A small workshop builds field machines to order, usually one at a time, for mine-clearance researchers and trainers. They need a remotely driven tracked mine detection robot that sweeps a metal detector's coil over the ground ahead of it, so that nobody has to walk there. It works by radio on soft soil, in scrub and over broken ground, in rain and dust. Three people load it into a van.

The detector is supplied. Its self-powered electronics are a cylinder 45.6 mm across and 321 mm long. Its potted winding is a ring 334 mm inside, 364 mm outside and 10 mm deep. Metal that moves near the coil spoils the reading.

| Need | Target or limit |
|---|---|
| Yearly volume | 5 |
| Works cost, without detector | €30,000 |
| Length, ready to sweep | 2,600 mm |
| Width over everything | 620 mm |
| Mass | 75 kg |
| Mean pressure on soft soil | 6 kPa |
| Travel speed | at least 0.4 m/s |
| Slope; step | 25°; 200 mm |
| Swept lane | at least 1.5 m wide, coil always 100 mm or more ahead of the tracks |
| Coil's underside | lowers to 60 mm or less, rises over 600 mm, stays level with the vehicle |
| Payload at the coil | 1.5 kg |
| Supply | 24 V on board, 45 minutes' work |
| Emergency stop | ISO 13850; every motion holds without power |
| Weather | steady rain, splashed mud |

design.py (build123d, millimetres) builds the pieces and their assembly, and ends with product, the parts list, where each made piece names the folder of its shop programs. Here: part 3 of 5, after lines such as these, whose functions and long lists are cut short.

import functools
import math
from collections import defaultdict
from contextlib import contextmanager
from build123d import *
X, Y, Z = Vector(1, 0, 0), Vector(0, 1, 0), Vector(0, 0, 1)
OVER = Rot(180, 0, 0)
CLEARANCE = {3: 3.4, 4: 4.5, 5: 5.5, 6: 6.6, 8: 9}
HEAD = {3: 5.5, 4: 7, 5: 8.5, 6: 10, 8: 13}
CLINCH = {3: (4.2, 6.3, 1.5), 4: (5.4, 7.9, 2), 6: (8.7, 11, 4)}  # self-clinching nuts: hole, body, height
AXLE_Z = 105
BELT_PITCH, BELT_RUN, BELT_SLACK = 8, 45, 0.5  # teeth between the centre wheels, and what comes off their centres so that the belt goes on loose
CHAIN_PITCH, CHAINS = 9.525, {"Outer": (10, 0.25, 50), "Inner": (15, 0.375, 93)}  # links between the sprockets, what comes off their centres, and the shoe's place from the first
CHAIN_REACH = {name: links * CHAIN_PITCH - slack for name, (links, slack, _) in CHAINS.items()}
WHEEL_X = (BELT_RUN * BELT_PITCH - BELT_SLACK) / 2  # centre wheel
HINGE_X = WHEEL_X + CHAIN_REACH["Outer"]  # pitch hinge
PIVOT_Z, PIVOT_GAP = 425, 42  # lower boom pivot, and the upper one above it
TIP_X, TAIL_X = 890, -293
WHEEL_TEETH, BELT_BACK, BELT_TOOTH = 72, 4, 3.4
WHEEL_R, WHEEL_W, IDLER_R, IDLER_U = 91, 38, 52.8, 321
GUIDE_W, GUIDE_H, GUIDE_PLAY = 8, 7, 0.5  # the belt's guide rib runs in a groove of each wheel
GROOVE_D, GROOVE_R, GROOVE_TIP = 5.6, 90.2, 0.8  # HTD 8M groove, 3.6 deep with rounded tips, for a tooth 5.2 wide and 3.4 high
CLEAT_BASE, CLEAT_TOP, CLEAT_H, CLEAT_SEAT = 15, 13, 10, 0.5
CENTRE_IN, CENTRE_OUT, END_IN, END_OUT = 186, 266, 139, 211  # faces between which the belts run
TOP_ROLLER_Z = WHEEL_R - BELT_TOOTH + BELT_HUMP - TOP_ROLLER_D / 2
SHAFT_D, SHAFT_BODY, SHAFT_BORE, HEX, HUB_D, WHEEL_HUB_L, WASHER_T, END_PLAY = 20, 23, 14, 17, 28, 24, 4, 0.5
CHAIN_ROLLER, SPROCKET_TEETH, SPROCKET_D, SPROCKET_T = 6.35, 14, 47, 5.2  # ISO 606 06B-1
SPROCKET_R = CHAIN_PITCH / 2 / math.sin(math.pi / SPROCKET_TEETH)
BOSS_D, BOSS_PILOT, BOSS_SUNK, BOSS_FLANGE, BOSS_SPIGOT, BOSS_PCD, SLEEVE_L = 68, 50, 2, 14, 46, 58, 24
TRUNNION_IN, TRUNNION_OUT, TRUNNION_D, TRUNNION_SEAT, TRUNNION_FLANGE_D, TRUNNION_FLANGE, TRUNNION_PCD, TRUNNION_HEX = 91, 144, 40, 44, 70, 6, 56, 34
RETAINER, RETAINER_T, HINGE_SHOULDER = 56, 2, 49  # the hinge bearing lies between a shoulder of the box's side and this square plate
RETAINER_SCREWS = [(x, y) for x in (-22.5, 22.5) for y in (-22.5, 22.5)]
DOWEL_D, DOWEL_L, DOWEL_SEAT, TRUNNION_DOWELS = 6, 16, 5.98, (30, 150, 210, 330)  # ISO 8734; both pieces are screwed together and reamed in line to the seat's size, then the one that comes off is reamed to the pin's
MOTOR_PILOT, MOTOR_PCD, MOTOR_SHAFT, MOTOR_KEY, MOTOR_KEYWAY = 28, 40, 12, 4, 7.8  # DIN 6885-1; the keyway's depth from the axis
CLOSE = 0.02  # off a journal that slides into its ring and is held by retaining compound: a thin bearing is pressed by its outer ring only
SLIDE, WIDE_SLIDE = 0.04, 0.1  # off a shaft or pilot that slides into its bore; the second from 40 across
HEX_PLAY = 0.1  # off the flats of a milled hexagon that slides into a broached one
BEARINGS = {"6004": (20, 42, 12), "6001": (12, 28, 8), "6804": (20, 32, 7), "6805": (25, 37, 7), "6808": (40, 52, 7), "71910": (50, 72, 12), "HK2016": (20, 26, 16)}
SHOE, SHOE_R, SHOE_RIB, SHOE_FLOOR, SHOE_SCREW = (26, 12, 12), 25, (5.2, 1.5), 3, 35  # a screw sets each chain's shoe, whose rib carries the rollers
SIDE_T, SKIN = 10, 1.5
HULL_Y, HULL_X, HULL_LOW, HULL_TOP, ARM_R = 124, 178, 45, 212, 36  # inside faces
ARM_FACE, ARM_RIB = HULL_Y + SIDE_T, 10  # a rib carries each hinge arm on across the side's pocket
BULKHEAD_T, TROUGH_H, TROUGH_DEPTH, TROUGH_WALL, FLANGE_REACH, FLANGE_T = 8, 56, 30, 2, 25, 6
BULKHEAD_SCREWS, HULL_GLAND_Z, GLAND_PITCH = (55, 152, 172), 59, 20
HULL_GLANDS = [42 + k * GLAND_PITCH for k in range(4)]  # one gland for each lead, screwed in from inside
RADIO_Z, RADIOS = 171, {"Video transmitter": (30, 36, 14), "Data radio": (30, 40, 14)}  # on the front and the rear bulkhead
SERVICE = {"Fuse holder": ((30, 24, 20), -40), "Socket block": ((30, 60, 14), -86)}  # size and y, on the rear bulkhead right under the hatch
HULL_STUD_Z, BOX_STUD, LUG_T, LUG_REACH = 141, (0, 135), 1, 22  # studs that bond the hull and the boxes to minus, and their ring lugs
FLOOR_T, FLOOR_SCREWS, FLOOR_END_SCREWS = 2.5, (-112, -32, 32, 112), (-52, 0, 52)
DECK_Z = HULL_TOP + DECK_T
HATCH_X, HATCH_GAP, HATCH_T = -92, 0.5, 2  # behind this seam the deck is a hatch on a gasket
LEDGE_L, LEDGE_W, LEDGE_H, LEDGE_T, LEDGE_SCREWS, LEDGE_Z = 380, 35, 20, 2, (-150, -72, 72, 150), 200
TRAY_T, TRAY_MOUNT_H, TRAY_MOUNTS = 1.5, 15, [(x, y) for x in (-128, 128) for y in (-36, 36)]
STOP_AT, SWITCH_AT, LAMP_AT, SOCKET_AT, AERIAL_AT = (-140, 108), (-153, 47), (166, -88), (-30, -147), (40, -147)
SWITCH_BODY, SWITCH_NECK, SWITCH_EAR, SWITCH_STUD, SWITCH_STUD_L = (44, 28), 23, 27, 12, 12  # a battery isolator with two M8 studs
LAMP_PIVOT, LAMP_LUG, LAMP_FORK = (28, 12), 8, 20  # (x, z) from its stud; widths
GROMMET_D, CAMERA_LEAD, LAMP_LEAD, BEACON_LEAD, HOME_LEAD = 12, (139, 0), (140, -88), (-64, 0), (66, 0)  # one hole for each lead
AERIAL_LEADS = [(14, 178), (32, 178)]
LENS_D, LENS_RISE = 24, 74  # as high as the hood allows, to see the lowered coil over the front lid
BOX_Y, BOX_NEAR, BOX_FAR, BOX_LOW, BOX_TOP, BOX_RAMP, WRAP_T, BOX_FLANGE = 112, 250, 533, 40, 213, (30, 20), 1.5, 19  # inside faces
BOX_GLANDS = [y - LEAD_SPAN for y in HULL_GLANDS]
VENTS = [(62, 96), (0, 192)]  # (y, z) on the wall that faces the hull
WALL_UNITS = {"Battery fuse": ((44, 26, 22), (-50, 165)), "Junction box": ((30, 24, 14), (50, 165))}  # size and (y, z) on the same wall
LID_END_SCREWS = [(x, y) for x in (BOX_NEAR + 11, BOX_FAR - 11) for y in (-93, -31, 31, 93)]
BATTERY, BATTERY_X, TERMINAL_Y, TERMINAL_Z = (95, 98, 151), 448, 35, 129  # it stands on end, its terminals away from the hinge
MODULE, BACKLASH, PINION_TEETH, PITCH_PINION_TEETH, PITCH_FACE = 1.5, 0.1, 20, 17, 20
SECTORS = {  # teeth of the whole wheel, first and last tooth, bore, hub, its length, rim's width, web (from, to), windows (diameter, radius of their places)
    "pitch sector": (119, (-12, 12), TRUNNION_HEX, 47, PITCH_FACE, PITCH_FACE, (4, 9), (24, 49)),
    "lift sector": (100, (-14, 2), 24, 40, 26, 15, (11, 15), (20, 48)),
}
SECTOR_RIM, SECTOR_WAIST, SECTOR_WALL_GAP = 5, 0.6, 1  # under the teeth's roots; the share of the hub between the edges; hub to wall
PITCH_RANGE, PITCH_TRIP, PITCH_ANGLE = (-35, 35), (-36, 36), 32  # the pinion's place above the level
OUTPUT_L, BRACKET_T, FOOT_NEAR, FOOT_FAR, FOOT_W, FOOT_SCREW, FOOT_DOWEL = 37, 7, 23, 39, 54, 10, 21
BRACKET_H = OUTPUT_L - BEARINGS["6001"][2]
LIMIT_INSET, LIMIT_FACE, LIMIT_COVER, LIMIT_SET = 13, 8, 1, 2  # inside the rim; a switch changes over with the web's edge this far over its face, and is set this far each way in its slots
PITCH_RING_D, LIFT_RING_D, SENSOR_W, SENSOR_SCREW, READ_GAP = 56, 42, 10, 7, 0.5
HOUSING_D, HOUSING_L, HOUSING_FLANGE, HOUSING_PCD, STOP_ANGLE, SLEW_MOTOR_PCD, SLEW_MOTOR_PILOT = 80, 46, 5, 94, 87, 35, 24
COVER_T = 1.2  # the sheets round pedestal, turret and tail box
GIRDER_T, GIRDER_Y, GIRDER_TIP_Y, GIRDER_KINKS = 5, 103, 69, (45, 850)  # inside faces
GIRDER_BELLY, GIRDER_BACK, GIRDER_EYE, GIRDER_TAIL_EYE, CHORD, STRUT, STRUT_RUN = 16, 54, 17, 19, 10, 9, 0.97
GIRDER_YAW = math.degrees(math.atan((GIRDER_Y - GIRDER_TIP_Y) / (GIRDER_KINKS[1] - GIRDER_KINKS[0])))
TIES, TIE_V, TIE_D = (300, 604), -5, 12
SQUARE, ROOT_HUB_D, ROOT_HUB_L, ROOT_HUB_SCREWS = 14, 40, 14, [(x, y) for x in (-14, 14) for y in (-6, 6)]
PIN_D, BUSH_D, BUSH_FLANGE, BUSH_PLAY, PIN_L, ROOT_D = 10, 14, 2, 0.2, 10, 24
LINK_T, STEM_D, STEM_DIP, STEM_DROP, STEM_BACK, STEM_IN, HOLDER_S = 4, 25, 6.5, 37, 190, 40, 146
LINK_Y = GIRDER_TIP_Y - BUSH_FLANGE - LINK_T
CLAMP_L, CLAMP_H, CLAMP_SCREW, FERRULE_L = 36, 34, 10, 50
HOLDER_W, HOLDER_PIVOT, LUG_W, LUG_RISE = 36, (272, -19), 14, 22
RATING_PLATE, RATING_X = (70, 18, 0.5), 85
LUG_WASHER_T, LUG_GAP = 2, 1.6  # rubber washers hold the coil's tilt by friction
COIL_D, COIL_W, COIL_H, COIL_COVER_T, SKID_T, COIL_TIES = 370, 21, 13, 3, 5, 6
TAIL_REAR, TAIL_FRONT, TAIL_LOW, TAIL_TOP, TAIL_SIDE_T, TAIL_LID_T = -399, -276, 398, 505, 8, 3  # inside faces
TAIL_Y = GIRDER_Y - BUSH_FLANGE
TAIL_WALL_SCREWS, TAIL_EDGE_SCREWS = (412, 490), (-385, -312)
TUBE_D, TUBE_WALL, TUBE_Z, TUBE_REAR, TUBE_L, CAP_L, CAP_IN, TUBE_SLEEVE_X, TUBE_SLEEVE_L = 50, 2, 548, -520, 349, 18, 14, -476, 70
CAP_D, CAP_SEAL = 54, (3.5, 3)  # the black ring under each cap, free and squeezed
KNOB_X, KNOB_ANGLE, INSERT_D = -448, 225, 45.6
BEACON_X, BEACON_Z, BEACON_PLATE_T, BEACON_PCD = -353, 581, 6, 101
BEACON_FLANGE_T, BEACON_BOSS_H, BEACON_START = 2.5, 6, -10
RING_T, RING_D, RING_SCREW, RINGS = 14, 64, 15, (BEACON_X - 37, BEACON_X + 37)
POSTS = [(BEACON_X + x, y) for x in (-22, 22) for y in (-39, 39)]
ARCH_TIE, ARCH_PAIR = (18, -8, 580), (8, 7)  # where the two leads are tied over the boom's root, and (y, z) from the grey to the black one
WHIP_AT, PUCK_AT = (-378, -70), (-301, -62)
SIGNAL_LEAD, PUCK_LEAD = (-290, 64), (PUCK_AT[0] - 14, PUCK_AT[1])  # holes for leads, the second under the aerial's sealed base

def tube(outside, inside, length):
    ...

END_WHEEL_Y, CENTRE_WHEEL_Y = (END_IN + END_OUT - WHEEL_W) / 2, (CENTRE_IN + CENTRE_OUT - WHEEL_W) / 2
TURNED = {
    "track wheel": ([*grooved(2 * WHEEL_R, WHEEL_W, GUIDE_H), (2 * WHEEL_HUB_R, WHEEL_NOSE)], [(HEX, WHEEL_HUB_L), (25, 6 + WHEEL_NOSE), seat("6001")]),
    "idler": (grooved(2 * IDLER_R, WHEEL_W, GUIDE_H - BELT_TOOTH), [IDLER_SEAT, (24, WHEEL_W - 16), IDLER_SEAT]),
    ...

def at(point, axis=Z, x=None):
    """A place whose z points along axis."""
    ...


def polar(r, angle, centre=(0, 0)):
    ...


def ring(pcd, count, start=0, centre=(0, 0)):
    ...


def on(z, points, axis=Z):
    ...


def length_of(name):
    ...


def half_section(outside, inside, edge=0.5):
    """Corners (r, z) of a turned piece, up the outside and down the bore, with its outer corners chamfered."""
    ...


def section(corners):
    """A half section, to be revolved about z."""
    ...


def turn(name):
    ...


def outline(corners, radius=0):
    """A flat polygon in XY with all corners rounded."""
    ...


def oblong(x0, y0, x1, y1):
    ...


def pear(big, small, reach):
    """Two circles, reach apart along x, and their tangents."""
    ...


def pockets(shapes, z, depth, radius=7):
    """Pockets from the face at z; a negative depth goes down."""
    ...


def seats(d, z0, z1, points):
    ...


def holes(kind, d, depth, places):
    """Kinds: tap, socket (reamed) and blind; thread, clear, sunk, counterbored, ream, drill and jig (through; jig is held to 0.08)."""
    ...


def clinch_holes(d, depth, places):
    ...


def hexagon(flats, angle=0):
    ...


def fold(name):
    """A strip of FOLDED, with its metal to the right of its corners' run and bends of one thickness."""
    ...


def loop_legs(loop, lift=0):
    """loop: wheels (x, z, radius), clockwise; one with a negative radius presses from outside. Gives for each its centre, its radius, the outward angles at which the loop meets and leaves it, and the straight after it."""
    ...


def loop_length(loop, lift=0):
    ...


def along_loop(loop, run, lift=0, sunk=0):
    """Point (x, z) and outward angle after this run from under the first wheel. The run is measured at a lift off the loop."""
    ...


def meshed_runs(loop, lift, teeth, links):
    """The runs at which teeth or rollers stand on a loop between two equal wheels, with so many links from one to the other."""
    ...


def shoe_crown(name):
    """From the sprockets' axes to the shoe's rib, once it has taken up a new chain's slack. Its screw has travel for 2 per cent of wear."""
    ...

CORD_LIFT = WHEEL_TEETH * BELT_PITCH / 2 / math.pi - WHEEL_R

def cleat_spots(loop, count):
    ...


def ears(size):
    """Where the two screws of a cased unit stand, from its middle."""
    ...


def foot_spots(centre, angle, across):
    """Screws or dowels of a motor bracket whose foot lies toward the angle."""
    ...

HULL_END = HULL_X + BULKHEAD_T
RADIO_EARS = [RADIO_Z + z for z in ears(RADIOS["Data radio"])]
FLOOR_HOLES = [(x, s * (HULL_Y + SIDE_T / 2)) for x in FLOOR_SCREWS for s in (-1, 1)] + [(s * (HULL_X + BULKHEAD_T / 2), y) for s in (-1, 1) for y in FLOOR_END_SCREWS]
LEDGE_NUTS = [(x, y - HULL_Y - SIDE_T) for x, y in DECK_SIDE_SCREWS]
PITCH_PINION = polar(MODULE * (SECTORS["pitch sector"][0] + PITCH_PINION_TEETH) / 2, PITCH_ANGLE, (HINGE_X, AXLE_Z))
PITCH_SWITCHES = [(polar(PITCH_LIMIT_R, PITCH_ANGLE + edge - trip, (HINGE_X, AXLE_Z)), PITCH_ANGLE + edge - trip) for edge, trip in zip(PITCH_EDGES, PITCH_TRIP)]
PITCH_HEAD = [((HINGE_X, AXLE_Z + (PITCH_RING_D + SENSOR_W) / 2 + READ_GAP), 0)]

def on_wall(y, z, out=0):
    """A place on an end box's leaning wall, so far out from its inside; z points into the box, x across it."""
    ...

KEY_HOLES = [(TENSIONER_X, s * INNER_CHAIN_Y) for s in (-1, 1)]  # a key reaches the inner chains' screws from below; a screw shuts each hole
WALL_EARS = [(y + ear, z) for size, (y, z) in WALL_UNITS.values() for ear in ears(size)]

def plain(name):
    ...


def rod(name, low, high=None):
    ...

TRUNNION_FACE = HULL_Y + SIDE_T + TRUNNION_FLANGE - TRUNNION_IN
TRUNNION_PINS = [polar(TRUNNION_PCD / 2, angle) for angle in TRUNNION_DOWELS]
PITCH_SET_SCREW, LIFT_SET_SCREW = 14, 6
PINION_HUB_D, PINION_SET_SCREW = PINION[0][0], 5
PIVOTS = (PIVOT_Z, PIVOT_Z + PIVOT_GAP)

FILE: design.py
def make_girder_hub():
    """Takes a girder's torque to the root shaft's square; a set screw takes up the play."""
    with BuildPart() as part:
        turn("girder hub")
        with Locations((0, 0, ROOT_HUB_L / 2)):
            Box(SQUARE, SQUARE, ROOT_HUB_L, mode=Mode.SUBTRACT)
        holes("tap", 4, 9, on(ROOT_HUB_L, ROOT_HUB_SCREWS))
        holes("thread", 5, (ROOT_HUB_D - SQUARE) / 2 + 1, [at((0, ROOT_HUB_D / 2, ROOT_HUB_L / 2), Y)])
    return part.part


def make_pivot_bush():
    return plain("pivot bush")


# ---------------------------------------------------------------- boom
def girder_y(x):
    """The inside face of a girder."""
    return GIRDER_Y - (min(max(x, GIRDER_KINKS[0]), GIRDER_KINKS[1]) - GIRDER_KINKS[0]) * math.tan(math.radians(GIRDER_YAW))


def lattice():
    """Side view of an upper girder, about its root pivot: a zigzag of struts between a straight and a peaked chord."""
    back = lambda x: GIRDER_BACK - CHORD / 2 - (x / TIP_X * (GIRDER_BACK - GIRDER_EYE) if x > 0 else x / TAIL_X * (GIRDER_BACK - GIRDER_TAIL_EYE))
    belly = CHORD / 2 - GIRDER_BELLY
    with BuildSketch() as side:
        Polygon((TAIL_X, -GIRDER_BELLY), (TIP_X, -GIRDER_BELLY), (TIP_X, GIRDER_EYE), (0, GIRDER_BACK), (TAIL_X, GIRDER_TAIL_EYE), align=None)
        with Locations((TAIL_X, 0)):
            Circle(GIRDER_TAIL_EYE)
        with Locations((TIP_X, (GIRDER_EYE - GIRDER_BELLY) / 2)):
            Circle((GIRDER_EYE + GIRDER_BELLY) / 2)
        for way, x, end in ((1, 18, TIP_X - 12), (-1, -8, -TAIL_X - 12)):
            nodes = [(x, belly), (x, back(x))]
            while abs(x := x + way * STRUT_RUN * (back(x) - belly) * (1 if way > 0 else 0.9)) < end:
                nodes.append((x, back(x) if len(nodes) % 2 else belly))
            for k in range(len(nodes) - 2):
                a, b, c = (Vector(p) for p in nodes[k:k + 3])
                sides = (b - c).length, (c - a).length, (a - b).length
                middle, inside = (a * sides[0] + b * sides[1] + c * sides[2]) / sum(sides), (b - a).cross(c - a).length / sum(sides)
                share = 1 - STRUT / 2 / inside
                add(outline([tuple((p - middle) * share + middle)[:2] for p in (a, b, c)], 2), mode=Mode.SUBTRACT)
        with Locations(*[(x, TIE_V) for x in TIES]):
            Circle(9)
        RectangleRounded(ROOT_HUB_D + 2, 2 * GIRDER_BELLY - 2, 4)
    return side.sketch


def girder(s):
    """s = 1: upper left, and turned over, lower right."""
    xs = (TAIL_X - 25, *GIRDER_KINKS, TIP_X + 25)
    lean = GIRDER_T * math.tan(math.radians(GIRDER_YAW / 2))
    with BuildPart() as part:
        extrude(Plane.XZ * lattice(), 2 * GIRDER_Y, both=True)
        plan = outline([(x, s * girder_y(x)) for x in xs] + [(x + lean, s * (girder_y(x) + GIRDER_T)) for x in xs[::-1]])
        extrude(plan, 2 * GIRDER_BACK, both=True, mode=Mode.INTERSECT)
        holes("drill", PIN_D + 0.5, GIRDER_T, [at((0, s * (GIRDER_Y + GIRDER_T), 0), Y * s)])
        holes("sunk", 4, GIRDER_T, [at((x, s * (GIRDER_Y + GIRDER_T), z), Y * s) for x, z in ROOT_HUB_SCREWS])
        holes("ream", BUSH_D, GIRDER_T, [at((x, s * (girder_y(x) + GIRDER_T), 0), Y * s) for x in (TAIL_X, TIP_X)])
        holes("clear", 5, GIRDER_T, [tie_end(x, s) * Pos(0, 0, GIRDER_T) for x in TIES])
    return part.part


def tie_end(x, s, v=TIE_V):
    """Where a cross tie meets a girder; z is square to the girder."""
    return at((x, s * girder_y(x), v), (math.sin(math.radians(GIRDER_YAW)), s * math.cos(math.radians(GIRDER_YAW)), 0))


def make_girder_a():
    return girder(1)


def make_girder_b():
    return girder(-1)


def tie(x):
    ends = [Pos(-x, 0, 0) * tie_end(x, s, 0) for s in (-1, 1)]
    with BuildPart() as part:
        Cylinder(TIE_D / 2, 2 * GIRDER_Y + 4, rotation=(90, 0, 0))
        for end in ends:
            split(bisect_by=Plane(end), keep=Keep.BOTTOM)
        holes("tap", 5, 13, ends)
    return part.part


def make_long_tie():
    return tie(TIES[0])


def make_short_tie():
    return tie(TIES[1])


# ---------------------------------------------------------------- tip and coil
CLAMP_HOLES = [polar(s * CLAMP_SCREW, -STEM_DIP, (0, -STEM_DROP)) for s in (-1, 1)]


def make_tip_link():
    """About the lower tip pin."""
    with BuildPart() as part:
        extrude(outline([(-13, PIVOT_GAP + 13), (-13, -8), (-22, -STEM_DROP + 8), (-22, -STEM_DROP - 12), (22, -STEM_DROP - 16), (22, -STEM_DROP + 6), (13, -8), (13, PIVOT_GAP + 13)], 10), LINK_T)
        holes("drill", 8.4, LINK_T, on(LINK_T, [(0, 0), (0, PIVOT_GAP)]))
        holes("clear", 4, LINK_T, on(LINK_T, CLAMP_HOLES))
    return part.part


def make_tip_rod():
    return rod("tip rod", (8, 12))


def make_stem_clamp():
    """The stem runs along z; y lies across the boom."""
    with BuildPart() as part:
        extrude(outline(oblong(-CLAMP_H / 2, -LINK_Y, CLAMP_H / 2, LINK_Y), 1), CLAMP_L / 2, both=True)
        seats(STEM_D + 0.1, -CLAMP_L / 2, CLAMP_L / 2, [(0, 0)])
        seats(25, -CLAMP_L / 2, CLAMP_L / 2, [(0, s * 31) for s in (-1, 1)])
        holes("tap", 4, 14, [at((0, s * LINK_Y, a * CLAMP_SCREW), Y * s) for s in (-1, 1) for a in (-1, 1)])
    return part.part


def make_stem():
    return plain("stem")


def make_ferrule():
    return plain("ferrule")


def make_coil_holder():
    """x along the stem from the ferrule's face; hollow, with the coil's lug between its cheeks."""
    side = [(14, 26), (230, 26), (293, -8), (289, -30), (268, -34), (242, -22), (14, -22)]
    with BuildPart() as part:
        extrude(Plane.XZ * outline(side, 4), HOLDER_W / 2, both=True)
        fillet(part.edges().group_by(Axis.Y)[0] + part.edges().group_by(Axis.Y)[-1], 3)
        revolve(Rot(0, 90, 0) * section([(0, 0), (27, 0), (27, 16), (24, 22), (0, 22)]), Axis.X)
        extrude(Plane.XZ * outline([(STEM_IN + 6, 23), (229, 23), (248, 12), (248, -19), (STEM_IN + 6, -19)], 3), HOLDER_W / 2 - 3, both=True, mode=Mode.SUBTRACT)
        extrude(Plane.XZ * outline([(234, -45), (234, -3), (278, -3), (305, -20), (305, -45)]), LUG_W / 2 + LUG_GAP, both=True, mode=Mode.SUBTRACT)
        holes("drill", STEM_D + 0.3, STEM_IN, [at((0, 0, 0), -X)])
        holes("drill", 12, STEM_IN + 7, [at((0, 0, 0), -X)])
        holes("clear", 6, HOLDER_W, [at((HOLDER_PIVOT[0], HOLDER_W / 2, HOLDER_PIVOT[1]), Y)])
        with Locations(*[(RATING_X, s * HOLDER_W / 2, 0) for s in (-1, 1)]):
            Box(RATING_PLATE[0] + 2, 2 * RATING_PLATE[2], RATING_PLATE[1] + 2, mode=Mode.SUBTRACT)  # rating plate's recess
    return part.part


def coil_plan(grow=0.0, bar=True):
    with BuildSketch() as plan:
        Circle(COIL_D / 2 + grow)
        Circle(COIL_D / 2 - COIL_W - grow, mode=Mode.SUBTRACT)
        if bar:
            Rectangle(COIL_D - COIL_W, COIL_W + 2 * grow)
    return plan.sketch


WINDING = oblong(COIL_D / 2 - COIL_W + 3, -COIL_H + 3, COIL_D / 2 - 3, 0)


def make_coil_former():
    """z = 0 is its top, under the cover."""
    with BuildPart() as part:
        extrude(coil_plan(), -COIL_H)
        with BuildSketch(Plane.XZ):
            Polygon((-24, 0), (24, 0), polar(11, 30, (0, LUG_RISE)), polar(11, 150, (0, LUG_RISE)), align=None)
            with Locations((0, LUG_RISE)):
                Circle(11)
        extrude(amount=LUG_W / 2, both=True)
        revolve(section(WINDING), Axis.Z, mode=Mode.SUBTRACT)
        pockets([oblong(-COIL_D / 2 + 10, -4, -26, 4)], 0, -8, 0)
        holes("clear", 6, LUG_W, [at((0, LUG_W / 2, LUG_RISE), Y)])
    return part.part


def make_coil_cover():
    with BuildPart() as part:
        with BuildSketch():
            add(coil_plan())
            Rectangle(110, COIL_W + 2, mode=Mode.SUBTRACT)
        extrude(amount=COIL_COVER_T)
    return part.part


def make_coil_skid():
    with BuildPart() as part:
        extrude(coil_plan(2, bar=False), SKID_T)
    return part.part


# ---------------------------------------------------------------- tail box, detector tube and beacon stand
TAIL_LID_Z = TAIL_TOP + TAIL_LID_T
TAIL_EDGE_Y = TAIL_Y - TAIL_SIDE_T / 2
TAIL_EDGE_HOLES = [(x, s * TAIL_EDGE_Y) for x in TAIL_EDGE_SCREWS for s in (-1, 1)]
TAIL_SCREWS = [at((x + way * COVER_T, s * TAIL_EDGE_Y, z), X * way) for x, way in ((TAIL_REAR, -1), (TAIL_FRONT, 1)) for z in TAIL_WALL_SCREWS for s in (-1, 1)]
TAIL_GLANDS = {12: at((TAIL_FRONT + COVER_T, -55, 480), X), 16: at((TAIL_FRONT + COVER_T, -22, 490), X)}
INTERFACE, INTERFACE_X = (120, 70, 40), (TAIL_REAR + TAIL_FRONT) / 2
INTERFACE_EARS = [(INTERFACE_X, s * (INTERFACE[0] / 2 + 4)) for s in (-1, 1)]

RING_HOLES = [(x, s * RING_SCREW) for x in RINGS for s in (-1, 1)]


def tail_side(s):
    """s = 1: the right one, hollowed from z = 0; s = -1: the left one."""
    with BuildPart() as part:
        extrude(outline(oblong(TAIL_REAR, TAIL_LOW, TAIL_FRONT, TAIL_TOP), COVER_T + 0.5), TAIL_SIDE_T)
        pockets([oblong(TAIL_REAR + 14, TAIL_LOW + 6, TAIL_X - 12, TAIL_TOP - 14)], TAIL_SIDE_T * (s < 0), (TAIL_SIDE_T - SKIN) * s)
        holes("thread", 8, TAIL_SIDE_T, on(TAIL_SIDE_T, [(TAIL_X, z) for z in PIVOTS]))
        holes("tap", 3, 8, [at((x, z, TAIL_SIDE_T / 2), X * way) for x, way in ((TAIL_REAR, -1), (TAIL_FRONT, 1)) for z in TAIL_WALL_SCREWS]
              + [at((x, TAIL_TOP, TAIL_SIDE_T / 2), Y) for x in TAIL_EDGE_SCREWS])
    return part.part


def make_tail_right_side():
    return tail_side(1)


def make_tail_left_side():
    return tail_side(-1)


def make_tail_wrap():
    with BuildPart() as part:
        fold("tail wrap")
        holes("clear", 3, COVER_T, TAIL_SCREWS)
        clinch_holes(3, COVER_T, on(TAIL_LOW, INTERFACE_EARS))
        for size, place in TAIL_GLANDS.items():
            holes("drill", size + 0.5, COVER_T, [place])
    return part.part


def make_tail_lid():
    with BuildPart() as part:
        extrude(outline(oblong(TAIL_REAR - COVER_T, -TAIL_Y, TAIL_FRONT + COVER_T, TAIL_Y), 2), TAIL_LID_T)
        holes("clear", 3, TAIL_LID_T, on(TAIL_LID_T, TAIL_EDGE_HOLES))
        holes("clear", 4, TAIL_LID_T, on(TAIL_LID_T, RING_HOLES + POSTS + [WHIP_AT, PUCK_AT]))
        holes("drill", GROMMET_D, TAIL_LID_T, on(TAIL_LID_T, [SIGNAL_LEAD]))
        holes("drill", 6, TAIL_LID_T, on(TAIL_LID_T, [PUCK_LEAD]))
    return part.part


def make_tube_clamp():
    """About the tube's axis; y is up."""
    drop = TUBE_Z - TAIL_LID_Z
    with BuildPart() as part:
        with BuildSketch():
            Circle(RING_D / 2)
            Polygon((-24, -drop), (24, -drop), polar(RING_D / 2, -17), polar(RING_D / 2, 197), align=None)
        extrude(amount=RING_T)
        seats(TUBE_D + 0.2, 0, RING_T, [(0, 0)])
        holes("tap", 4, 10, [at((s * RING_SCREW, -drop, RING_T / 2), -Y) for s in (-1, 1)])
        holes("thread", 5, 8, [at((RING_D / 2, 0, RING_T / 2), X)])
    return part.part


CAP_SCREWS = [(z, a) for z in (CAP_IN / 2, TUBE_L - CAP_IN / 2) for a in (0, 180)]


def knob_seat(d, z):
    return at((*polar(d / 2, KNOB_ANGLE), z), (*polar(1, KNOB_ANGLE), 0))


def make_detector_tube():
    with BuildPart() as part:
        revolve(section(oblong(TUBE_D / 2 - TUBE_WALL, 0, TUBE_D / 2, TUBE_L)), Axis.Z)
        holes("clear", 3, TUBE_WALL + 1, [at((*polar(TUBE_D / 2, a), z), (*polar(1, a), 0)) for z, a in CAP_SCREWS])
        holes("drill", 6.5, TUBE_WALL + 1, [knob_seat(TUBE_D, KNOB_X - TUBE_REAR)])
        holes("drill", 8.5, TUBE_WALL + 1, [at((TUBE_D / 2, 0, SIGNAL_LEAD[0] - TUBE_REAR), X)])  # for the signal lead's plug
    return part.part


def make_tube_cap():
    r = TURNED["tube cap"][0][0][0] / 2
    with BuildPart() as part:
        turn("tube cap")
        holes("thread", 16, 9, [at((0, 0, CAP_IN + CAP_L))])
        holes("thread", 3, 6, [at((s * r, 0, CAP_IN / 2), X * s) for s in (-1, 1)])
    return part.part


def make_tube_sleeve():
    with BuildPart() as part:
        turn("tube sleeve")
        holes("drill", 6.2, 3, [knob_seat(CAP_D, KNOB_X - TUBE_SLEEVE_X)])
    return part.part


def make_beacon_post():
    return rod("beacon post", (4, 11))


def make_beacon_plate():
    with BuildPart() as part:
        with BuildSketch():
            Circle(57)
            Circle(36, mode=Mode.SUBTRACT)
        extrude(amount=BEACON_PLATE_T)
        holes("sunk", 4, BEACON_PLATE_T, on(BEACON_PLATE_T, [(x - BEACON_X, y) for x, y in POSTS]))
        holes("thread", 4, BEACON_PLATE_T, on(BEACON_PLATE_T, ring(BEACON_PCD, 3, BEACON_START)))
    return part.part


# ---------------------------------------------------------------- bought pieces, to their catalogue sizes
def lathe_shape(corners):
    with BuildPart() as part:
        revolve(section(corners), Axis.Z)
    return part.part


def make_screw(kind, d, length):
    """ISO4762, ISO7380, ISO10642, ISO4026, ISO7379 or TAPPING; the origin lies where the head bears."""
    r, tip = d / 2, min(0.12 * d, 0.6)
    button, dome = {3: (2.85, 1.65), 4: (3.8, 2.2), 5: (4.75, 2.75), 6: (5.25, 3.3)}.get(d, (4, 3.1))
    head = {
        "ISO4762": [(r, 0), (HEAD.get(d, 0) / 2, 0), (HEAD.get(d, 0) / 2, 0.9 * d), (HEAD.get(d, 0) / 2 - 0.1 * d, d), (0, d)],
        "ISO7380": [(r, 0), (button, 0), (button, 0.15 * dome), (0.9 * button, 0.4 * dome), (0.7 * button, 0.75 * dome), (0.42 * button, dome), (0, dome)],
        "TAPPING": [(r, 0), (button, 0), (button, 0.6 * dome), (0.6 * button, dome), (0, dome)],
        "ISO10642": [(r, -0.62 * d), (1.12 * d, 0), (0, 0)],
        "ISO4026": [(r, 0), (0, 0)],
        "ISO7379": [(r, -PIN_L), (PIN_D / 2 - 0.015, -PIN_L), (PIN_D / 2 - 0.015, 0), (8, 0), (8, 6.2), (7.2, 7), (0, 7)],
    }[kind]
    key = {3: 2, 4: 2.5, 5: 3, 6: 4, 8: 5}.get(d, 2.5) * {"ISO4762": 1.2, "ISO4026": 0.8}.get(kind, 1)
    with BuildPart() as part:
        revolve(section([(0, -length), (r - tip, -length), (r, tip - length), *head]), Axis.Z)
        with BuildSketch(Plane.XY.offset(head[-1][1])):
            RegularPolygon(key / 2, 6, major_radius=False)
        extrude(amount=-0.35 * d if kind == "ISO7380" else -0.5 * d, mode=Mode.SUBTRACT)
    return part.part


def make_nut(d, flats, height):
    with BuildPart() as part:
        with BuildSketch():
            RegularPolygon(flats / 2, 6, major_radius=False)
            Circle(d / 2, mode=Mode.SUBTRACT)
        extrude(amount=height)
    return part.part


def make_ring(bore, outside, height):
    return lathe_shape(oblong(bore / 2, 0, outside / 2, height))


def make_inner_ring(name):
    d, outside, width = BEARINGS[name]
    return lathe_shape(half_section(*tube(d + 0.32 * (outside - d), d, width), 0.3))


def make_outer_ring(name):
    """With its balls and seals."""
    d, outside, width = BEARINGS[name]
    low, high = (d + 0.32 * (outside - d)) / 2 + 0.05, (outside - 0.32 * (outside - d)) / 2
    return lathe_shape([(low, 0.3), (high, 0.3), (high, 0), (outside / 2 - 0.3, 0), (outside / 2, 0.3), (outside / 2, width - 0.3), (outside / 2 - 0.3, width), (high, width), (high, width - 0.3), (low, width - 0.3)])


def make_key(width, height, length):
    """Lies on z = 0, along x."""
    with BuildPart() as part:
        with BuildSketch():
            SlotOverall(length, width)
        extrude(amount=height)
    return part.part


def make_gland(d, lead):
    """Drawn up on its one lead."""
    flats, height = {12: (15, 22), 16: (19, 25)}[d]
    with BuildPart() as part:
        revolve(section([(lead / 2, -8), (d / 2, -8), (d / 2, 0), (0.475 * d, 0), (0.475 * d, 5.5), (0.555 * flats, 5.5), (0.555 * flats, height - 6), (0.475 * d, height), (lead / 2, height)]), Axis.Z)
        add(make_nut(0.9 * d, flats, 3.5))
    return part.part


def make_grommet(length, lead, squeeze):
    """Squeezed in its hole, its bore closes on one lead."""
    r = GROMMET_D / 2
    return lathe_shape([(lead / 2, -length), (r, -length), (r + squeeze, 1 - length), (r + squeeze, 0), (8, 0), (8, 1.5), (lead / 2, 1.5)])


def make_clinch_nut(d):
    hole, body, height = CLINCH[d]
    return lathe_shape([(d / 2, -0.9), (hole / 2, -0.9), (hole / 2, 0), (body / 2, 0), (body / 2, height), (d / 2, height)])


def band(loop, inside, outside):
    """A strip along a loop, between two lifts off it."""
    def within(lift):
        arcs = [Edge.make_three_point_arc(*[polar(r, a, centre) for a in (meet, (meet + leave) / 2, leave)]) for centre, r, meet, leave, _ in loop_legs(loop, lift)]
        return -Face(Wire([edge for a, b in zip(arcs, arcs[1:] + arcs[:1]) for edge in (a, Edge.make_line(a @ 1, b @ 0))]))
    return within(outside) - within(inside)


def make_belt(loop, width, cleats, runs=None):
    """About its first wheel, with a seat ground for each cleat. runs: where its teeth stand."""
    runs = runs or [k * BELT_PITCH for k in range(round(loop_length(loop, CORD_LIFT) / BELT_PITCH))]
    tooth_r = BELT_TOOTH - WHEEL_R + GROOVE_R
    teeth = [along_loop(loop, run, CORD_LIFT, WHEEL_R + CORD_LIFT - GROOVE_R)[0] for run in runs]
    with BuildPart() as part:
        with BuildSketch(Plane.XZ):
            add(band(loop, 0, BELT_BACK))
            with Locations(*teeth):
                Circle(tooth_r)
            with Locations(*[Location(point, angle) for point, angle in cleat_spots(loop, cleats)]):
                Rectangle(2, CLEAT_BASE + 0.2, align=(Align.MIN, Align.CENTER), mode=Mode.SUBTRACT)
        extrude(amount=width / 2, both=True)
        extrude(Plane.XZ * band(loop, -GUIDE_H, 1), GUIDE_W / 2, both=True)
    return part.part


def make_chain(name):
    """About its first sprocket, with the shoe's run on top; the link plates are drawn as two strips."""
    links, _, shoe = CHAINS[name]
    loop = [(0, 0, SPROCKET_R), (shoe, shoe_crown(name) + SHOE_R, -SHOE_R - CHAIN_ROLLER / 2), (CHAIN_REACH[name], 0, SPROCKET_R)]
    with BuildPart() as part:
        with BuildSketch(Plane.XZ):
            with Locations(*[along_loop(loop, run)[0] for run in meshed_runs(loop, 0, SPROCKET_TEETH, links)]):
                Circle(CHAIN_ROLLER / 2)
        extrude(amount=6.5, both=True)
        for s in (-1, 1):
            extrude(Plane.XZ.offset(s * 2.86) * band(loop, -4.1, 4.1), 2.6, dir=-Y * s)
    return part.part


GEARMOTORS = {  # gearhead, motor and brake behind the flange; pilot, holes' circle, screw, first hole's angle, shaft's length, key (from, to)
    "Track": ([(52, 78), (50, 108), (45, 44)], MOTOR_PILOT, MOTOR_PCD, 5, 0, 26, (5, 25)),
    "Pitch": ([(52, 78), (60, 43), (45, 32)], MOTOR_PILOT, MOTOR_PCD, 5, 45, OUTPUT_L, (8, 28)),
    "Turret": ([(42, 70), (45, 28), (43, 28)], SLEW_MOTOR_PILOT, SLEW_MOTOR_PCD, 4, 45, OUTPUT_L, (12, 28)),
}


def make_gearmotor_case(name):
    steps, pilot, pcd, screw, start, _, _ = GEARMOTORS[name]
    with BuildPart() as part:
        revolve(Pos(0, 0, -sum(length for _, length in steps)) * section(half_section(steps[::-1] + [(pilot - SLIDE, 3)], [], 1)), Axis.Z)
        seats(MOTOR_SHAFT + 0.06, -20, 3, [(0, 0)])
        seats(screw, -10, 0, ring(pcd, 4, start))
    return part.part


def make_output_shaft(name):
    length, key = GEARMOTORS[name][5:]
    r = (MOTOR_SHAFT - CLOSE) / 2
    with BuildPart() as part:
        revolve(section([(0, -20), (r, -20), (r, length - 0.5), (r - 0.5, length), (0, length)]), Axis.Z)
        extrude(Pos(0, 0, key[0]) * outline(oblong(0, -MOTOR_KEY / 2, MOTOR_KEYWAY - 0.2, MOTOR_KEY / 2)), key[1] - key[0])
    return part.part


def make_module(length, width, height, terminals=None):
    """A cased unit on a flange with two ears, with its plug or its field of terminals on top."""
    with BuildPart() as part:
        extrude(outline(oblong(-length / 2 - 8, -width / 2, length / 2 + 8, width / 2), 2), 2)
        extrude(outline(oblong(-length / 2, -width / 2 + 1, length / 2, width / 2 - 1), 1), height)
        with Locations((0, 0, height + 3)):
            Box(*(terminals or (0.6 * length, 9)), 6)
        seats(CLEARANCE[3], 0, 2, [(x, 0) for x in ears((length,))])
    return part.part


def make_battery():
    with BuildPart() as part:
        extrude(outline(oblong(-BATTERY[0] / 2, -BATTERY[1] / 2, BATTERY[0] / 2, BATTERY[1] / 2), 4), BATTERY[2])
        with Locations(*[(BATTERY[0] / 2 + 3, s * TERMINAL_Y, TERMINAL_Z) for s in (-1, 1)]):
            Box(6, 12, 12)
    return part.part


def make_sensor():
    with BuildPart() as part:
        extrude(outline(oblong(-11, -SENSOR_W / 2, 11, SENSOR_W / 2), 1), 8)
        seats(CLEARANCE[3], 0, 8, [(s * SENSOR_SCREW, 0) for s in (-1, 1)])
    return part.part


def make_limit_switch():
    """With a round face that stands proud, and two cross slots by which its trip point is set."""
    with BuildPart() as part:
        add(make_sensor())
        Cylinder(LIMIT_FACE / 2, 11, align=(Align.CENTER, Align.CENTER, Align.MIN))
        with BuildSketch():
            with Locations((-SENSOR_SCREW, 0), (SENSOR_SCREW, 0)):
                SlotCenterToCenter(2 * LIMIT_SET, CLEARANCE[3], rotation=90)
        extrude(amount=8, mode=Mode.SUBTRACT)
    return part.part


def make_seal(bore, outside):
    """A radial lip seal, 5 wide, with its lip toward z = 0."""
    a, b = bore / 2, outside / 2
    return lathe_shape([(a + 0.4, 0), (a + 2, 0), (a + 2, 3.5), (b - 1.5, 3.5), (b - 1.5, 0), (b + 0.1, 0), (b + 0.1, 5), (a + 0.6, 5), (a - 0.3, 1.2)])


def make_main_switch():
    """z = 0 is the face of its flange, under the hatch; the key stands in a rubber boot."""
    (d, height), neck = SWITCH_BODY, SWITCH_NECK / 2
    with BuildPart() as part:
        revolve(section([(0, -height), (d / 2 - 2, -height), (d / 2, 2 - height), (d / 2, 0), (neck, 0), (neck, 24), (9, 32), (4, 36), (0, 36)]), Axis.Z)
        with BuildSketch():
            SlotCenterToCenter(2 * SWITCH_EAR, 12, rotation=90)
        extrude(amount=-8)
        with Locations(*[(0, s * SWITCH_STUD, -height) for s in (-1, 1)]):
            Cylinder(4, SWITCH_STUD_L, align=(Align.CENTER, Align.CENTER, Align.MAX))
        seats(4, -8, 0, [(0, s * SWITCH_EAR) for s in (-1, 1)])
    return part.part


def make_lug(d):
    """DIN 46234, for 10 mm2; its barrel lies along +x."""
    with BuildPart() as part:
        extrude(pear(d / 2 + 3, 3, LUG_REACH - 9), LUG_T, dir=Z)
        with Locations((LUG_REACH - 5, 0, 3.6)):
            Cylinder(3.5, 10, rotation=(0, 90, 0))
        seats(d + 0.4, 0, LUG_T, [(0, 0)])
    return part.part


def make_lamp():
    """A chromed bullet with a seam behind its bezel, a visor, and a lug for its foot."""
    plane = Plane((-16, 0, 52), x_dir=(math.cos(math.radians(7)), 0, math.sin(math.radians(7))), z_dir=-Y)
    with BuildPart() as part:
        with BuildSketch(plane):
            with BuildLine():
                RadiusArc((0, 0), (36, 36), 36)
                Polyline((36, 36), (69, 36), (69, 34.5), (72, 34.5), (72, 37.5), (86, 37.5), (90, 33))
                RadiusArc((90, 33), (97, 0), 85)
                Line((97, 0), (0, 0))
            make_face()
        revolve(axis=Axis(plane.origin, plane.x_dir))
        visor = plane * outline([(84, 35), (99, 31.3), (99, 32.5), (86, 37.5), (84, 37.5)])
        revolve(visor.rotate(Axis(plane.origin, plane.x_dir), -75), Axis(plane.origin, plane.x_dir), 150)
        extrude(Plane.XZ * Location(LAMP_PIVOT, 90) * pear(7, 11, 18), LAMP_LUG / 2, both=True)
        holes("clear", 6, LAMP_LUG, [lamp_pivot(LAMP_LUG)])
    return part.part


def lamp_pivot(width):
    return at((LAMP_PIVOT[0], -width / 2, LAMP_PIVOT[1]), -Y)


def make_lamp_foot():
    """A fork on a plate with an M6 stud; the screw draws its tapped ear against the lamp's lug."""
    x, z = LAMP_PIVOT
    with BuildPart() as part:
        extrude(pear(11, 13, x), 4)
        with BuildSketch(Plane.XZ):
            with Locations(LAMP_PIVOT):
                Circle(8)
                Rectangle(16, z, align=(Align.CENTER, Align.MAX))
        extrude(amount=LAMP_FORK / 2, both=True)
        pockets([oblong(x - 9, -LAMP_LUG / 2, x + 9, LAMP_LUG / 2)], 4, 2 * z, 0)
        holes("thread", 6, LAMP_FORK, [lamp_pivot(LAMP_FORK)])
        holes("clear", 6, LAMP_FORK / 2, [lamp_pivot(LAMP_FORK)])
        Cylinder(3, 12, align=(Align.CENTER, Align.CENTER, Align.MAX))
    return part.part


def make_hex_screw(d, flats, head, length):
    with BuildPart() as part:
        extrude(hexagon(flats), head)
        Cylinder(d / 2, length, align=(Align.CENTER, Align.CENTER, Align.MAX))
    return part.part


def make_stop_button():
    """On a square plate."""
    with BuildPart() as part:
        add(knob((9, 0), (9, 10), (13, 10), (13, 24), (11, 26), (0, 26))())
        extrude(outline(oblong(-16, -16, 16, 16), 2), 4)
    return part.part


def make_tie_mount():
    """A saddle with a thread, through which a cable tie passes."""
    with BuildPart() as part:
        extrude(outline(oblong(-5, -8, 5, 8), 2), 8)
        with Locations((0, 0, 6)):
            Box(10, 5, 1.5, mode=Mode.SUBTRACT)
        seats(3, 0, 4.5, [(0, 0)])
    return part.part


def make_rating_plate():
    with BuildPart() as part:
        with BuildSketch():
            RectangleRounded(*RATING_PLATE[:2], 2)
        extrude(amount=RATING_PLATE[2])
    return part.part


def make_camera():
    with BuildPart() as part:
        extrude(outline(oblong(-16, -18, 24, 18), 3), LENS_RISE + LENS_D / 2 + 1)
        with Locations((38, 0, LENS_RISE)):
            Cylinder(LENS_D / 2, 30, rotation=(0, 90, 0))
        seats(4, 0, 9, [(0, y) for y in (-12, 12)])
    return part.part


SIGNAL_SOCKET = SIGNAL_LEAD[0] - TUBE_REAR - CAP_IN


def make_detector_insert():
    """With the hollow shaft of its ground balance potentiometer, which takes the knob, and a sunk socket for the signal lead."""
    with BuildPart() as part:
        revolve(section(half_section(*tube(INSERT_D, 0, TUBE_L - 2 * CAP_IN))), Axis.Z)
        holes("drill", 5.95, 9, [knob_seat(INSERT_D, KNOB_X - TUBE_REAR - CAP_IN)])
        holes("drill", 8, 10, [at((INSERT_D / 2, 0, SIGNAL_SOCKET), X)])
    return part.part


def make_beacon_base():
    """A flange with a boss for each screw."""
    with BuildPart() as part:
        revolve(section(oblong(0, 0, 55, BEACON_FLANGE_T)), Axis.Z)
        with PolarLocations(BEACON_PCD / 2, 3, BEACON_START):
            Cylinder(4.2, BEACON_BOSS_H, align=(Align.CENTER, Align.CENTER, Align.MIN))
        seats(CLEARANCE[4], 0, BEACON_BOSS_H, ring(BEACON_PCD, 3, BEACON_START))
    return part.part


def make_beacon_dome():
    with BuildPart() as part:
        with BuildSketch(Plane.XZ) as side:
            Polygon((0, BEACON_FLANGE_T), (46, BEACON_FLANGE_T), (46, 20), (37, 80), (0, 80), align=None)
            fillet(side.vertices().sort_by_distance((37, 80))[0], 11)
        revolve(axis=Axis.Z)
    return part.part


def make_stub_aerial():
    """On an M6 stud, folded over along +x."""
    with BuildPart() as part:
        revolve(section([(0, -9), (3, -9), (3, 0), (8, 0), (8, 12), (5.5, 14), (5.5, 28), (0, 28)]), Axis.Z)
        revolve(at((0, 0, 22), X) * section([(0, 0), (5, 0), (5, 40), (4, 44), (3.5, 122), (4.5, 124), (4.5, 132), (0, 134)]), Axis((0, 0, 22), X))
    return part.part


def make_cable_tie():
    """About the coil's centre, round its section on +x."""
    inside = (COIL_D / 2 - COIL_W - 2.05, -COIL_H - SKID_T, COIL_D / 2 + 2, COIL_COVER_T)
    with BuildPart() as part:
        with BuildSketch(Plane.XZ):
            add(outline(oblong(*[v + s for v, s in zip(inside, (-1, -1, 1, 1))]), 1))
            add(outline(oblong(*inside)), mode=Mode.SUBTRACT)
        extrude(amount=2.4, both=True)
    return part.part


def make_lead_tie():
    """Round the grey lead and the black one beside it, with its head and tail."""
    with BuildPart() as part:
        with BuildSketch():
            add(pear(5, 3.5, math.hypot(*ARCH_PAIR)))
            with Locations((math.hypot(*ARCH_PAIR) + 5, 0)):
                Rectangle(4, 5)
                Rectangle(12, 1, align=(Align.MIN, Align.CENTER))
            add(pear(4, 2.5, math.hypot(*ARCH_PAIR)), mode=Mode.SUBTRACT)
        extrude(amount=2.4, both=True)
    return part.part


# ---------------------------------------------------------------- places, bodies, joins and order of assembly
# Every screw in metal is set with medium threadlocker, and the faces of hull and boxes are bedded in sealant
PLACES, BODIES, JOINS, JOINTS, COUPLES, DRIVES, ORDER, SCREWS = defaultdict(list), defaultdict(list, hull=[]), [], [], [], [], [], {}
OPEN_STEPS = [ORDER]
SCREW_NAMES = {"ISO4762": "Cap screw", "ISO7380": "Button screw", "ISO10642": "Countersunk screw", "ISO4026": "Set screw"}


def numbers(vector):
    return [round(v, 4) for v in Vector(vector)]


def way_of(place, axis=Z):
    return (place * Pos(axis)).position - place.position


def copy_of(name, body, place):
    PLACES[name].append(place)
    BODIES[body].append(f"{name}-{len(PLACES[name])}")
    return BODIES[body][-1]


def step(copies, way=Z, travel=60, **words):
    """way: a direction, or a list of moves."""
    move = {} if "in_place" in words else {"path": [numbers(v) for v in way]} if isinstance(way, list) else {"from": numbers(way), "travel": travel}
    OPEN_STEPS[-1].append({"put": copies, **move, **words})


def put(name, body, place, way=Z, travel=60, join=None, **words):
    """Places one copy or several; join = (other copy, kind)."""
    copies = [copy_of(name, body, p) for p in (place if isinstance(place, list) else [place])]
    step(copies, way, travel, **words)
    JOINS.extend([c, *join] for c in copies if join)
    return copies if isinstance(place, list) else copies[0]


def put_along(name, body, places, travel, join=None, sign=1):
    """Each copy comes in along its own z."""
    lots = defaultdict(list)
    for place in places:
        lots[tuple(numbers(way_of(place) * sign))].append(place)
    return [c for way, lot in lots.items() for c in put(name, body, lot, way, travel, join)]


def screws(kind, d, length, body, places, moves=None):
    name = f"{SCREW_NAMES[kind]} M{d}x{length}"
    SCREWS[name] = (kind, d, length)
    return put(name, body, places, moves) if moves else put_along(name, body, places, length + 2)


@contextmanager
def group(name, way=Z, travel=60):
    """What is built aside, and then comes in as one."""
    OPEN_STEPS.append([])
    yield
    ORDER.append({"group": name, "steps": OPEN_STEPS.pop()})
    step(["@" + name], way, travel)


def bearing(size, place, housing, shaft_body, way, travel=20):
    """housing = (copy, body). Presses the outer ring in, and gives the inner one."""
    rings = copy_of(f"Bearing {size} inner ring", shaft_body, place), copy_of(f"Bearing {size} outer ring", housing[1], place)
    step(list(rings), way, travel)
    JOINS.append([rings[1], housing[0], "press"])
    return rings[0]


def hinge(name, base, point, axis=Y, **words):
    JOINTS.append({"name": name, "type": "hinge", "on": base, "moves": name, "at": numbers(point), "axis": numbers(axis), **words})
    return name


def along_y(x, y, z, s):
    """A turned piece that starts at |y| on side s and points outward, its key forward."""
    return at((x, s * y, z), Y * s)


def key(name, body, shaft, z, floor):
    place = shaft * at((floor, 0, z), X, Z)
    put(name, body, place, way_of(place), 8)


def shaft_end(body, place, moves):
    put("End washer", body, place, moves)
    screws("ISO10642", 6, 16, body, [place * Pos(0, 0, length_of("end washer"))], moves)


def grommets(length, lead, body, wall, places):
    name = f"Grommet {length} long" + f" for {lead}" * (lead != 4) if lead else "Blind grommet"
    put_along(name, body, places, 14, (wall, "press"))


def glands(name, nut, body, places, sheet=COVER_T):
    """Through a sheet, with a nut behind it."""
    put_along(name, body, places, 12)
    put_along(f"Thin nut M{nut}", body, [p * at((0, 0, -sheet), -Z) for p in places], 12)


def clinch(d, body, sheet, places):
    put_along(f"Clinch nut M{d}", body, places, 6, (sheet, "press"))


def lug(d, body, place, nut=True):
    """A ring lug on a stud, under its nut."""
    put_along(f"Ring lug M{d}", body, [place], 15)
    if nut:
        put_along(f"Nut M{d}", body, [place * Pos(0, 0, LUG_T)], 15)


def sensor_places(switches, y, s, e=1):
    """On the inside of a wall."""
    return [at((e * x, s * y, z), -Y * s, (e * polar(1, angle)[0], 0, polar(1, angle)[1])) for (x, z), angle in switches]


def sensors(name, body, places):
    put_along(name, body, places, 10)
    screws("ISO4762", 3, 12, body, [p * Pos(s * SENSOR_SCREW, 0, 8) for p in places for s in (-1, 1)])


def gearmotor(kind, base, body, flange, roll, travel):
    """Gives the case and the output shaft, whose key is turned by roll."""
    motor = copy_of(f"{kind} gearmotor", base, flange), copy_of(f"{kind} gearmotor shaft", body, flange * Rot(0, 0, roll))
    step(list(motor), -way_of(flange), travel)
    return list(motor)


def pinion_set_screw(body, place):
    screws("ISO4026", 4, 5, body, [place * at((0, PINION_HUB_D / 2, PINION_SET_SCREW), Y)])


def pinion_bearing(name, base, wall, flange):
    """In the wall, with the bracket's dowels. flange: z points at the wall and x at the bracket's foot. Gives the inner ring."""
    out, face = way_of(flange), flange * Pos(0, 0, BRACKET_H)
    put("Dowel pin", base, [face * p for p in on(-DOWEL_L / 2, foot_spots((0, 0), 0, FOOT_DOWEL))], -out, 20, (wall, "press"))
    return bearing("6001", face, (wall, base), hinge(f"{name} pinion", base, flange.position, out), -out)


def pinion_unit(kind, name, base, inner_ring, flange, roll, moves):
    """The shaft's end runs in the wall's bearing, which takes three fifths of the tooth force off the gearhead. Gives the pinion and the gearmotor."""
    _, _, pcd, screw, start, *_ = GEARMOTORS[kind]
    body, out, face = f"{name} pinion", way_of(flange), flange * Pos(0, 0, BRACKET_H)
    with group(f"{name} motor unit", moves):
        put("Pitch bracket" if kind == "Pitch" else "Lift bracket", base, flange, out)
        motor = gearmotor(kind, base, body, flange, roll, 45)
        screws("ISO10642", screw, 16, base, [flange * p for p in on(BRACKET_T, ring(pcd, 4, start))])
        place = face * Rot(0, 0, roll) * Pos(0, 0, -SECTOR_WALL_GAP - length_of(f"{kind.lower()} pinion"))
        pinion = put(f"{kind} pinion", body, place, out, 40, (motor[1], "glue") if kind == "Pitch" else None)
        if kind == "Turret":
            pinion_set_screw(body, place)
    JOINS.append([inner_ring, motor[1], "glue"])
    screws("ISO10642", 6, 20, base, [face * p for p in on(SIDE_T, foot_spots((0, 0), 0, FOOT_SCREW))])
    return pinion, motor


def build_hull_side(s):
    """Gives the plate and its track motor."""
    plate, flange = at((0, s * HULL_Y, 0), Y * s, -X * s), along_y(s * WHEEL_X, HULL_Y, AXLE_Z, s)
    wall = put("Hull side", "hull", plate)
    grommets(12, 4 if s < 0 else 0, "hull", wall, [plate * p for p in on(SIDE_T, AERIAL_LEADS)])
    motor = gearmotor("Track", "hull", f"{SIDES[s]} track", flange, 0, 30)
    screws("ISO4762", 5, 10, "hull", [flange * p for p in on(SIDE_T - BOSS_SUNK - 5.2, ring(MOTOR_PCD, 4))])
    with group(f"{SIDES[s]} ledge", Y * s, 20):
        corner = at((0, s * (HULL_Y + SIDE_T), HULL_TOP), -Z, -X * s)
        clinch(4, "hull", put("Deck ledge", "hull", corner), [corner * p for p in on(LEDGE_T, LEDGE_NUTS)])
    screws("ISO7380", 4, 12, "hull", [along_y(x, HULL_Y + SIDE_T + LEDGE_T, LEDGE_Z, s) for x in LEDGE_SCREWS])
    return wall, motor


def build_hinge(e, s, arm):
    """One side plate of an end box on its trunnion; the front left and the rear right one carry the pitch drives."""
    end, box, driven = ENDS[e], f"{ENDS[e]} pitch", s == e
    place = at((e * HINGE_X, s * TRUNNION_IN, AXLE_Z), Y * s, X * e)
    with group(f"{end} {SIDES[s]} box side", -Y * s, 25):
        side = put("Box drive side" if driven else "Box sensor side", box, at((0, s * BOX_Y, 0), Y * s, -X * s))
        inner_ring = bearing("6808", along_y(e * HINGE_X, BOX_Y, AXLE_Z, s), (side, box), "hull", -Y * s)
        inside = at((e * HINGE_X, s * BOX_Y, AXLE_Z), -Y * s)
        put("Bearing retainer", box, inside, -Y * s, 10)
        screws("ISO7380", 3, 8, box, [inside * p for p in on(RETAINER_T, RETAINER_SCREWS)])
        sensors("Limit switch" if driven else "Angle read head", box, sensor_places(PITCH_SWITCHES if driven else PITCH_HEAD, BOX_Y, s, e))
    with group(f"{end} {SIDES[s]} trunnion", Y * s, 70):
        trunnion = put("Drive trunnion" if driven else "Trunnion", "hull", place)
        for z, way in ((0, -1), (length_of("trunnion") - BEARINGS["HK2016"][2], 1)):
            put("Needle bearing", "hull", place * Pos(0, 0, z), Y * s * way, 20, (trunnion, "press"))
    JOINS.append([inner_ring, trunnion, "glue"])
    screws("ISO10642", 5, 16, "hull", [place * p for p in on(TRUNNION_FACE, ring(TRUNNION_PCD, 6))])
    if not driven:
        return put("Magnet ring 40", "hull", place * Pos(0, 0, BOX_Y - RETAINER_T - 9 - TRUNNION_IN), -Y * s, 25, (trunnion, "glue"))
    put("Dowel pin", "hull", [place * p for p in on(TRUNNION_FACE - DOWEL_L, TRUNNION_PINS)], Y * s, 20, (arm, "press"))
    place *= Rot(0, 0, -PITCH_ANGLE)
    flange = at((e * PITCH_PINION[0], s * (BOX_Y - BRACKET_H), PITCH_PINION[1]), Y * s, way_of(place, X))
    inner_ring = pinion_bearing(end, box, side, flange)
    with group(f"{end} sector", -Y * s, 25):
        wheel = put("Pitch sector", "hull", place)
        screws("ISO4026", 5, 8, "hull", [place * at((0, (TRUNNION_HEX - HEX_PLAY) / 2 + 8, PITCH_SET_SCREW), Y)])
    pinion, motor = pinion_unit("Pitch", end, box, inner_ring, flange, 0, [-Y * s * 45])
    COUPLES.append({"follows": f"{end} pinion", "drive": box, "ratio": -SECTORS["pitch sector"][0] / PITCH_PINION_TEETH, "between": [pinion, wheel]})
    DRIVES.append({"joint": box, "by": motor, "rated": 200, "peak": 280, "speed": 15, "brake": True})  # 0.27 N m x 156 x 0.72 x 7 x 0.97 gives 206


BOX_LUG = on_wall(*BOX_STUD, WRAP_T) * OVER
HULL_LUG, MINUS_LUG = at((HULL_END, 0, HULL_STUD_Z), X, Y), at((-HULL_X, 0, HULL_STUD_Z), X, Y)
SWITCH_LUGS = [at((SWITCH_AT[0], SWITCH_AT[1] + s * SWITCH_STUD, DECK_Z - HATCH_T - SWITCH_BODY[1]), -Z) for s in (-1, 1)]  # from the batteries, and to the load

def build_box_wrap(e):
    box, turn_round = f"{ENDS[e]} pitch", Rot(0, 0, 0 if e > 0 else 180)
    with group(f"{ENDS[e]} box wrap", -Y, 260):
        wrap = put("Box wrap", box, turn_round)
        clinch(4, box, wrap, [turn_round * p for p in on(BOX_TOP - WRAP_T, LID_END_SCREWS, -Z)])
        clinch(3, box, wrap, [turn_round * on_wall(*p, WRAP_T) * OVER for p in WALL_EARS])
        clinch(6, box, wrap, [turn_round * p for p in on(BOX_LOW, KEY_HOLES)])
        screws("ISO7380", 6, 8, box, [turn_round * p for p in on(BOX_LOW - WRAP_T, KEY_HOLES, -Z)])
        for name, (_, spot) in WALL_UNITS.items():
            put_along(name, box, [turn_round * on_wall(*spot)], 20)
        screws("ISO7380", 3, 6, box, [turn_round * on_wall(*p, -2) for p in WALL_EARS], [way_of(turn_round * on_wall(0, 0)) * 40, Z * 100])
        glands("Breather", 16, box, [turn_round * on_wall(*vent, WRAP_T) * OVER for vent in VENTS], WRAP_T)
        glands("Wide cable gland M12", 12, box, [turn_round * on_wall(y, AXLE_Z) for y in BOX_GLANDS], WRAP_T)
        screws("ISO4762", 5, 10, box, [turn_round * on_wall(*BOX_STUD)])
        lug(5, box, turn_round * BOX_LUG)


def bulkhead_screws(e, s):
    """Reached through the inner plate's window."""
    screws("ISO4762", 4, 20, "hull", [along_y(e * (HULL_X + BULKHEAD_T / 2), ARM_FACE, z, s) for z in BULKHEAD_SCREWS])


def build_bulkhead(e, radio):
    """Comes sideways up to the left side; its trough is open at both ends for the track motor."""
    with group(f"{ENDS[e]} bulkhead", -Y, 260):
        put("Bulkhead", "hull", at((e * HULL_X, 0, 0), X * e, Y * e))
        put_along("Wide cable gland M12", "hull", [at((e * HULL_X, e * y, HULL_GLAND_Z), -X * e, Y) for y in HULL_GLANDS], 12)
        for name, (_, y) in {radio: (RADIOS[radio], 0), **(SERVICE if e < 0 else {})}.items():
            put_along(name, "hull", [at((e * HULL_X, y, RADIO_Z), -X * e, Z)], 20)
            screws("ISO7380", 3, 6, "hull", [at((e * (HULL_X - 2), y, z), -X * e) for z in RADIO_EARS])
        if e < 0:
            lug(5, "hull", MINUS_LUG, nut=False)
        screws("ISO4762", 5, 16, "hull", [at((e * HULL_X + LUG_T * (e < 0), 0, HULL_STUD_Z), -X * e)])
        lug(5, "hull", Rot(0, 0, 0 if e > 0 else 180) * HULL_LUG)
    bulkhead_screws(e, 1)


def close_hull():
    for e in ENDS:
        bulkhead_screws(e, -1)
    with group("hull floor", -Z, 40):
        put("Hull floor", "hull", Pos(0, 0, HULL_LOW - FLOOR_T))
        put("Tray mount", "hull", on(HULL_LOW, TRAY_MOUNTS))
        screws("ISO7380", 4, 8, "hull", on(HULL_LOW - FLOOR_T, TRAY_MOUNTS, -Z))
    screws("ISO7380", 4, 10, "hull", on(HULL_LOW - FLOOR_T, FLOOR_HOLES, -Z))


def axle_boss(body, shaft_body, place):
    """With its bearing and seal. Gives the bearing's inner ring."""
    boss = put("Axle boss", body, place)
    put("Shaft seal", body, place * Pos(0, 0, BOSS_FLANGE), way_of(place), 12, (boss, "press"))
    return bearing("6004", place, (boss, body), shaft_body, -way_of(place))


def belt_and_wheels(kind, frame, origin, loop, count, s, shafts):
    """shafts: (body, x). The wheels are laid into the belt's rib first, and go on with it. Gives the belt and the wheels."""
    y, label = CENTRE_WHEEL_Y if kind == "Centre" else END_WHEEL_Y, f"belt {len(PLACES['Centre belt']) + len(PLACES['End belt']) + 1}"
    with group(label, Y * s, 90):
        belt = put(f"{kind} belt", frame, origin)
        put_along(f"{kind} cleat", frame, [origin * at((x, 0, z), (math.cos(math.radians(a)), 0, math.sin(math.radians(a))), (math.sin(math.radians(a)), 0, -math.cos(math.radians(a))))
                                           for (x, z), a in cleat_spots(loop, count)], 5, (belt, "glue"))
        wheels = [put("Track wheel", body, along_y(x, y, AXLE_Z, s), Y * s, 65) for body, x in shafts]
    for wheel, (body, x) in zip(wheels, shafts):
        shaft_end(body, along_y(x, y + WHEEL_HUB_L, AXLE_Z, s), [Y * s * 45])
        with group(f"{label} stub {x:+.0f}", Y * s, 20):
            inner_ring = bearing("6001", along_y(x, y + length_of("track wheel") - BEARINGS["6001"][2], AXLE_Z, s), (wheel, body), frame, Y * s)
            put(f"{kind} stub", frame, at((x, s * (CENTRE_OUT if kind == "Centre" else END_OUT), AXLE_Z), -Y * s), Y * s, 15, (inner_ring, "press"))
    return belt, wheels


def rollers(name, body, label, places):
    for k, place in enumerate(places, 1):
        put(name, hinge(f"{label} {k}", body, place.position), place, Y * math.copysign(1, place.position.Y), 85)


def roller_halves(s, half):
    """The inner or the outer halves of a centre track's three rollers."""
    y, way = (CENTRE_IN + 0.3, Y * s) if half == "inner" else (CENTRE_OUT - 0.3, -Y * s)
    rollers("Centre roller", "hull", f"{SIDES[s]} {half} roller", [at((x, s * y, z), way) for x, z in ROLLERS_AT])
    rollers("Top roller", "hull", f"{SIDES[s]} {half} top roller", [at((0, s * y, AXLE_Z + TOP_ROLLER_Z), way)])
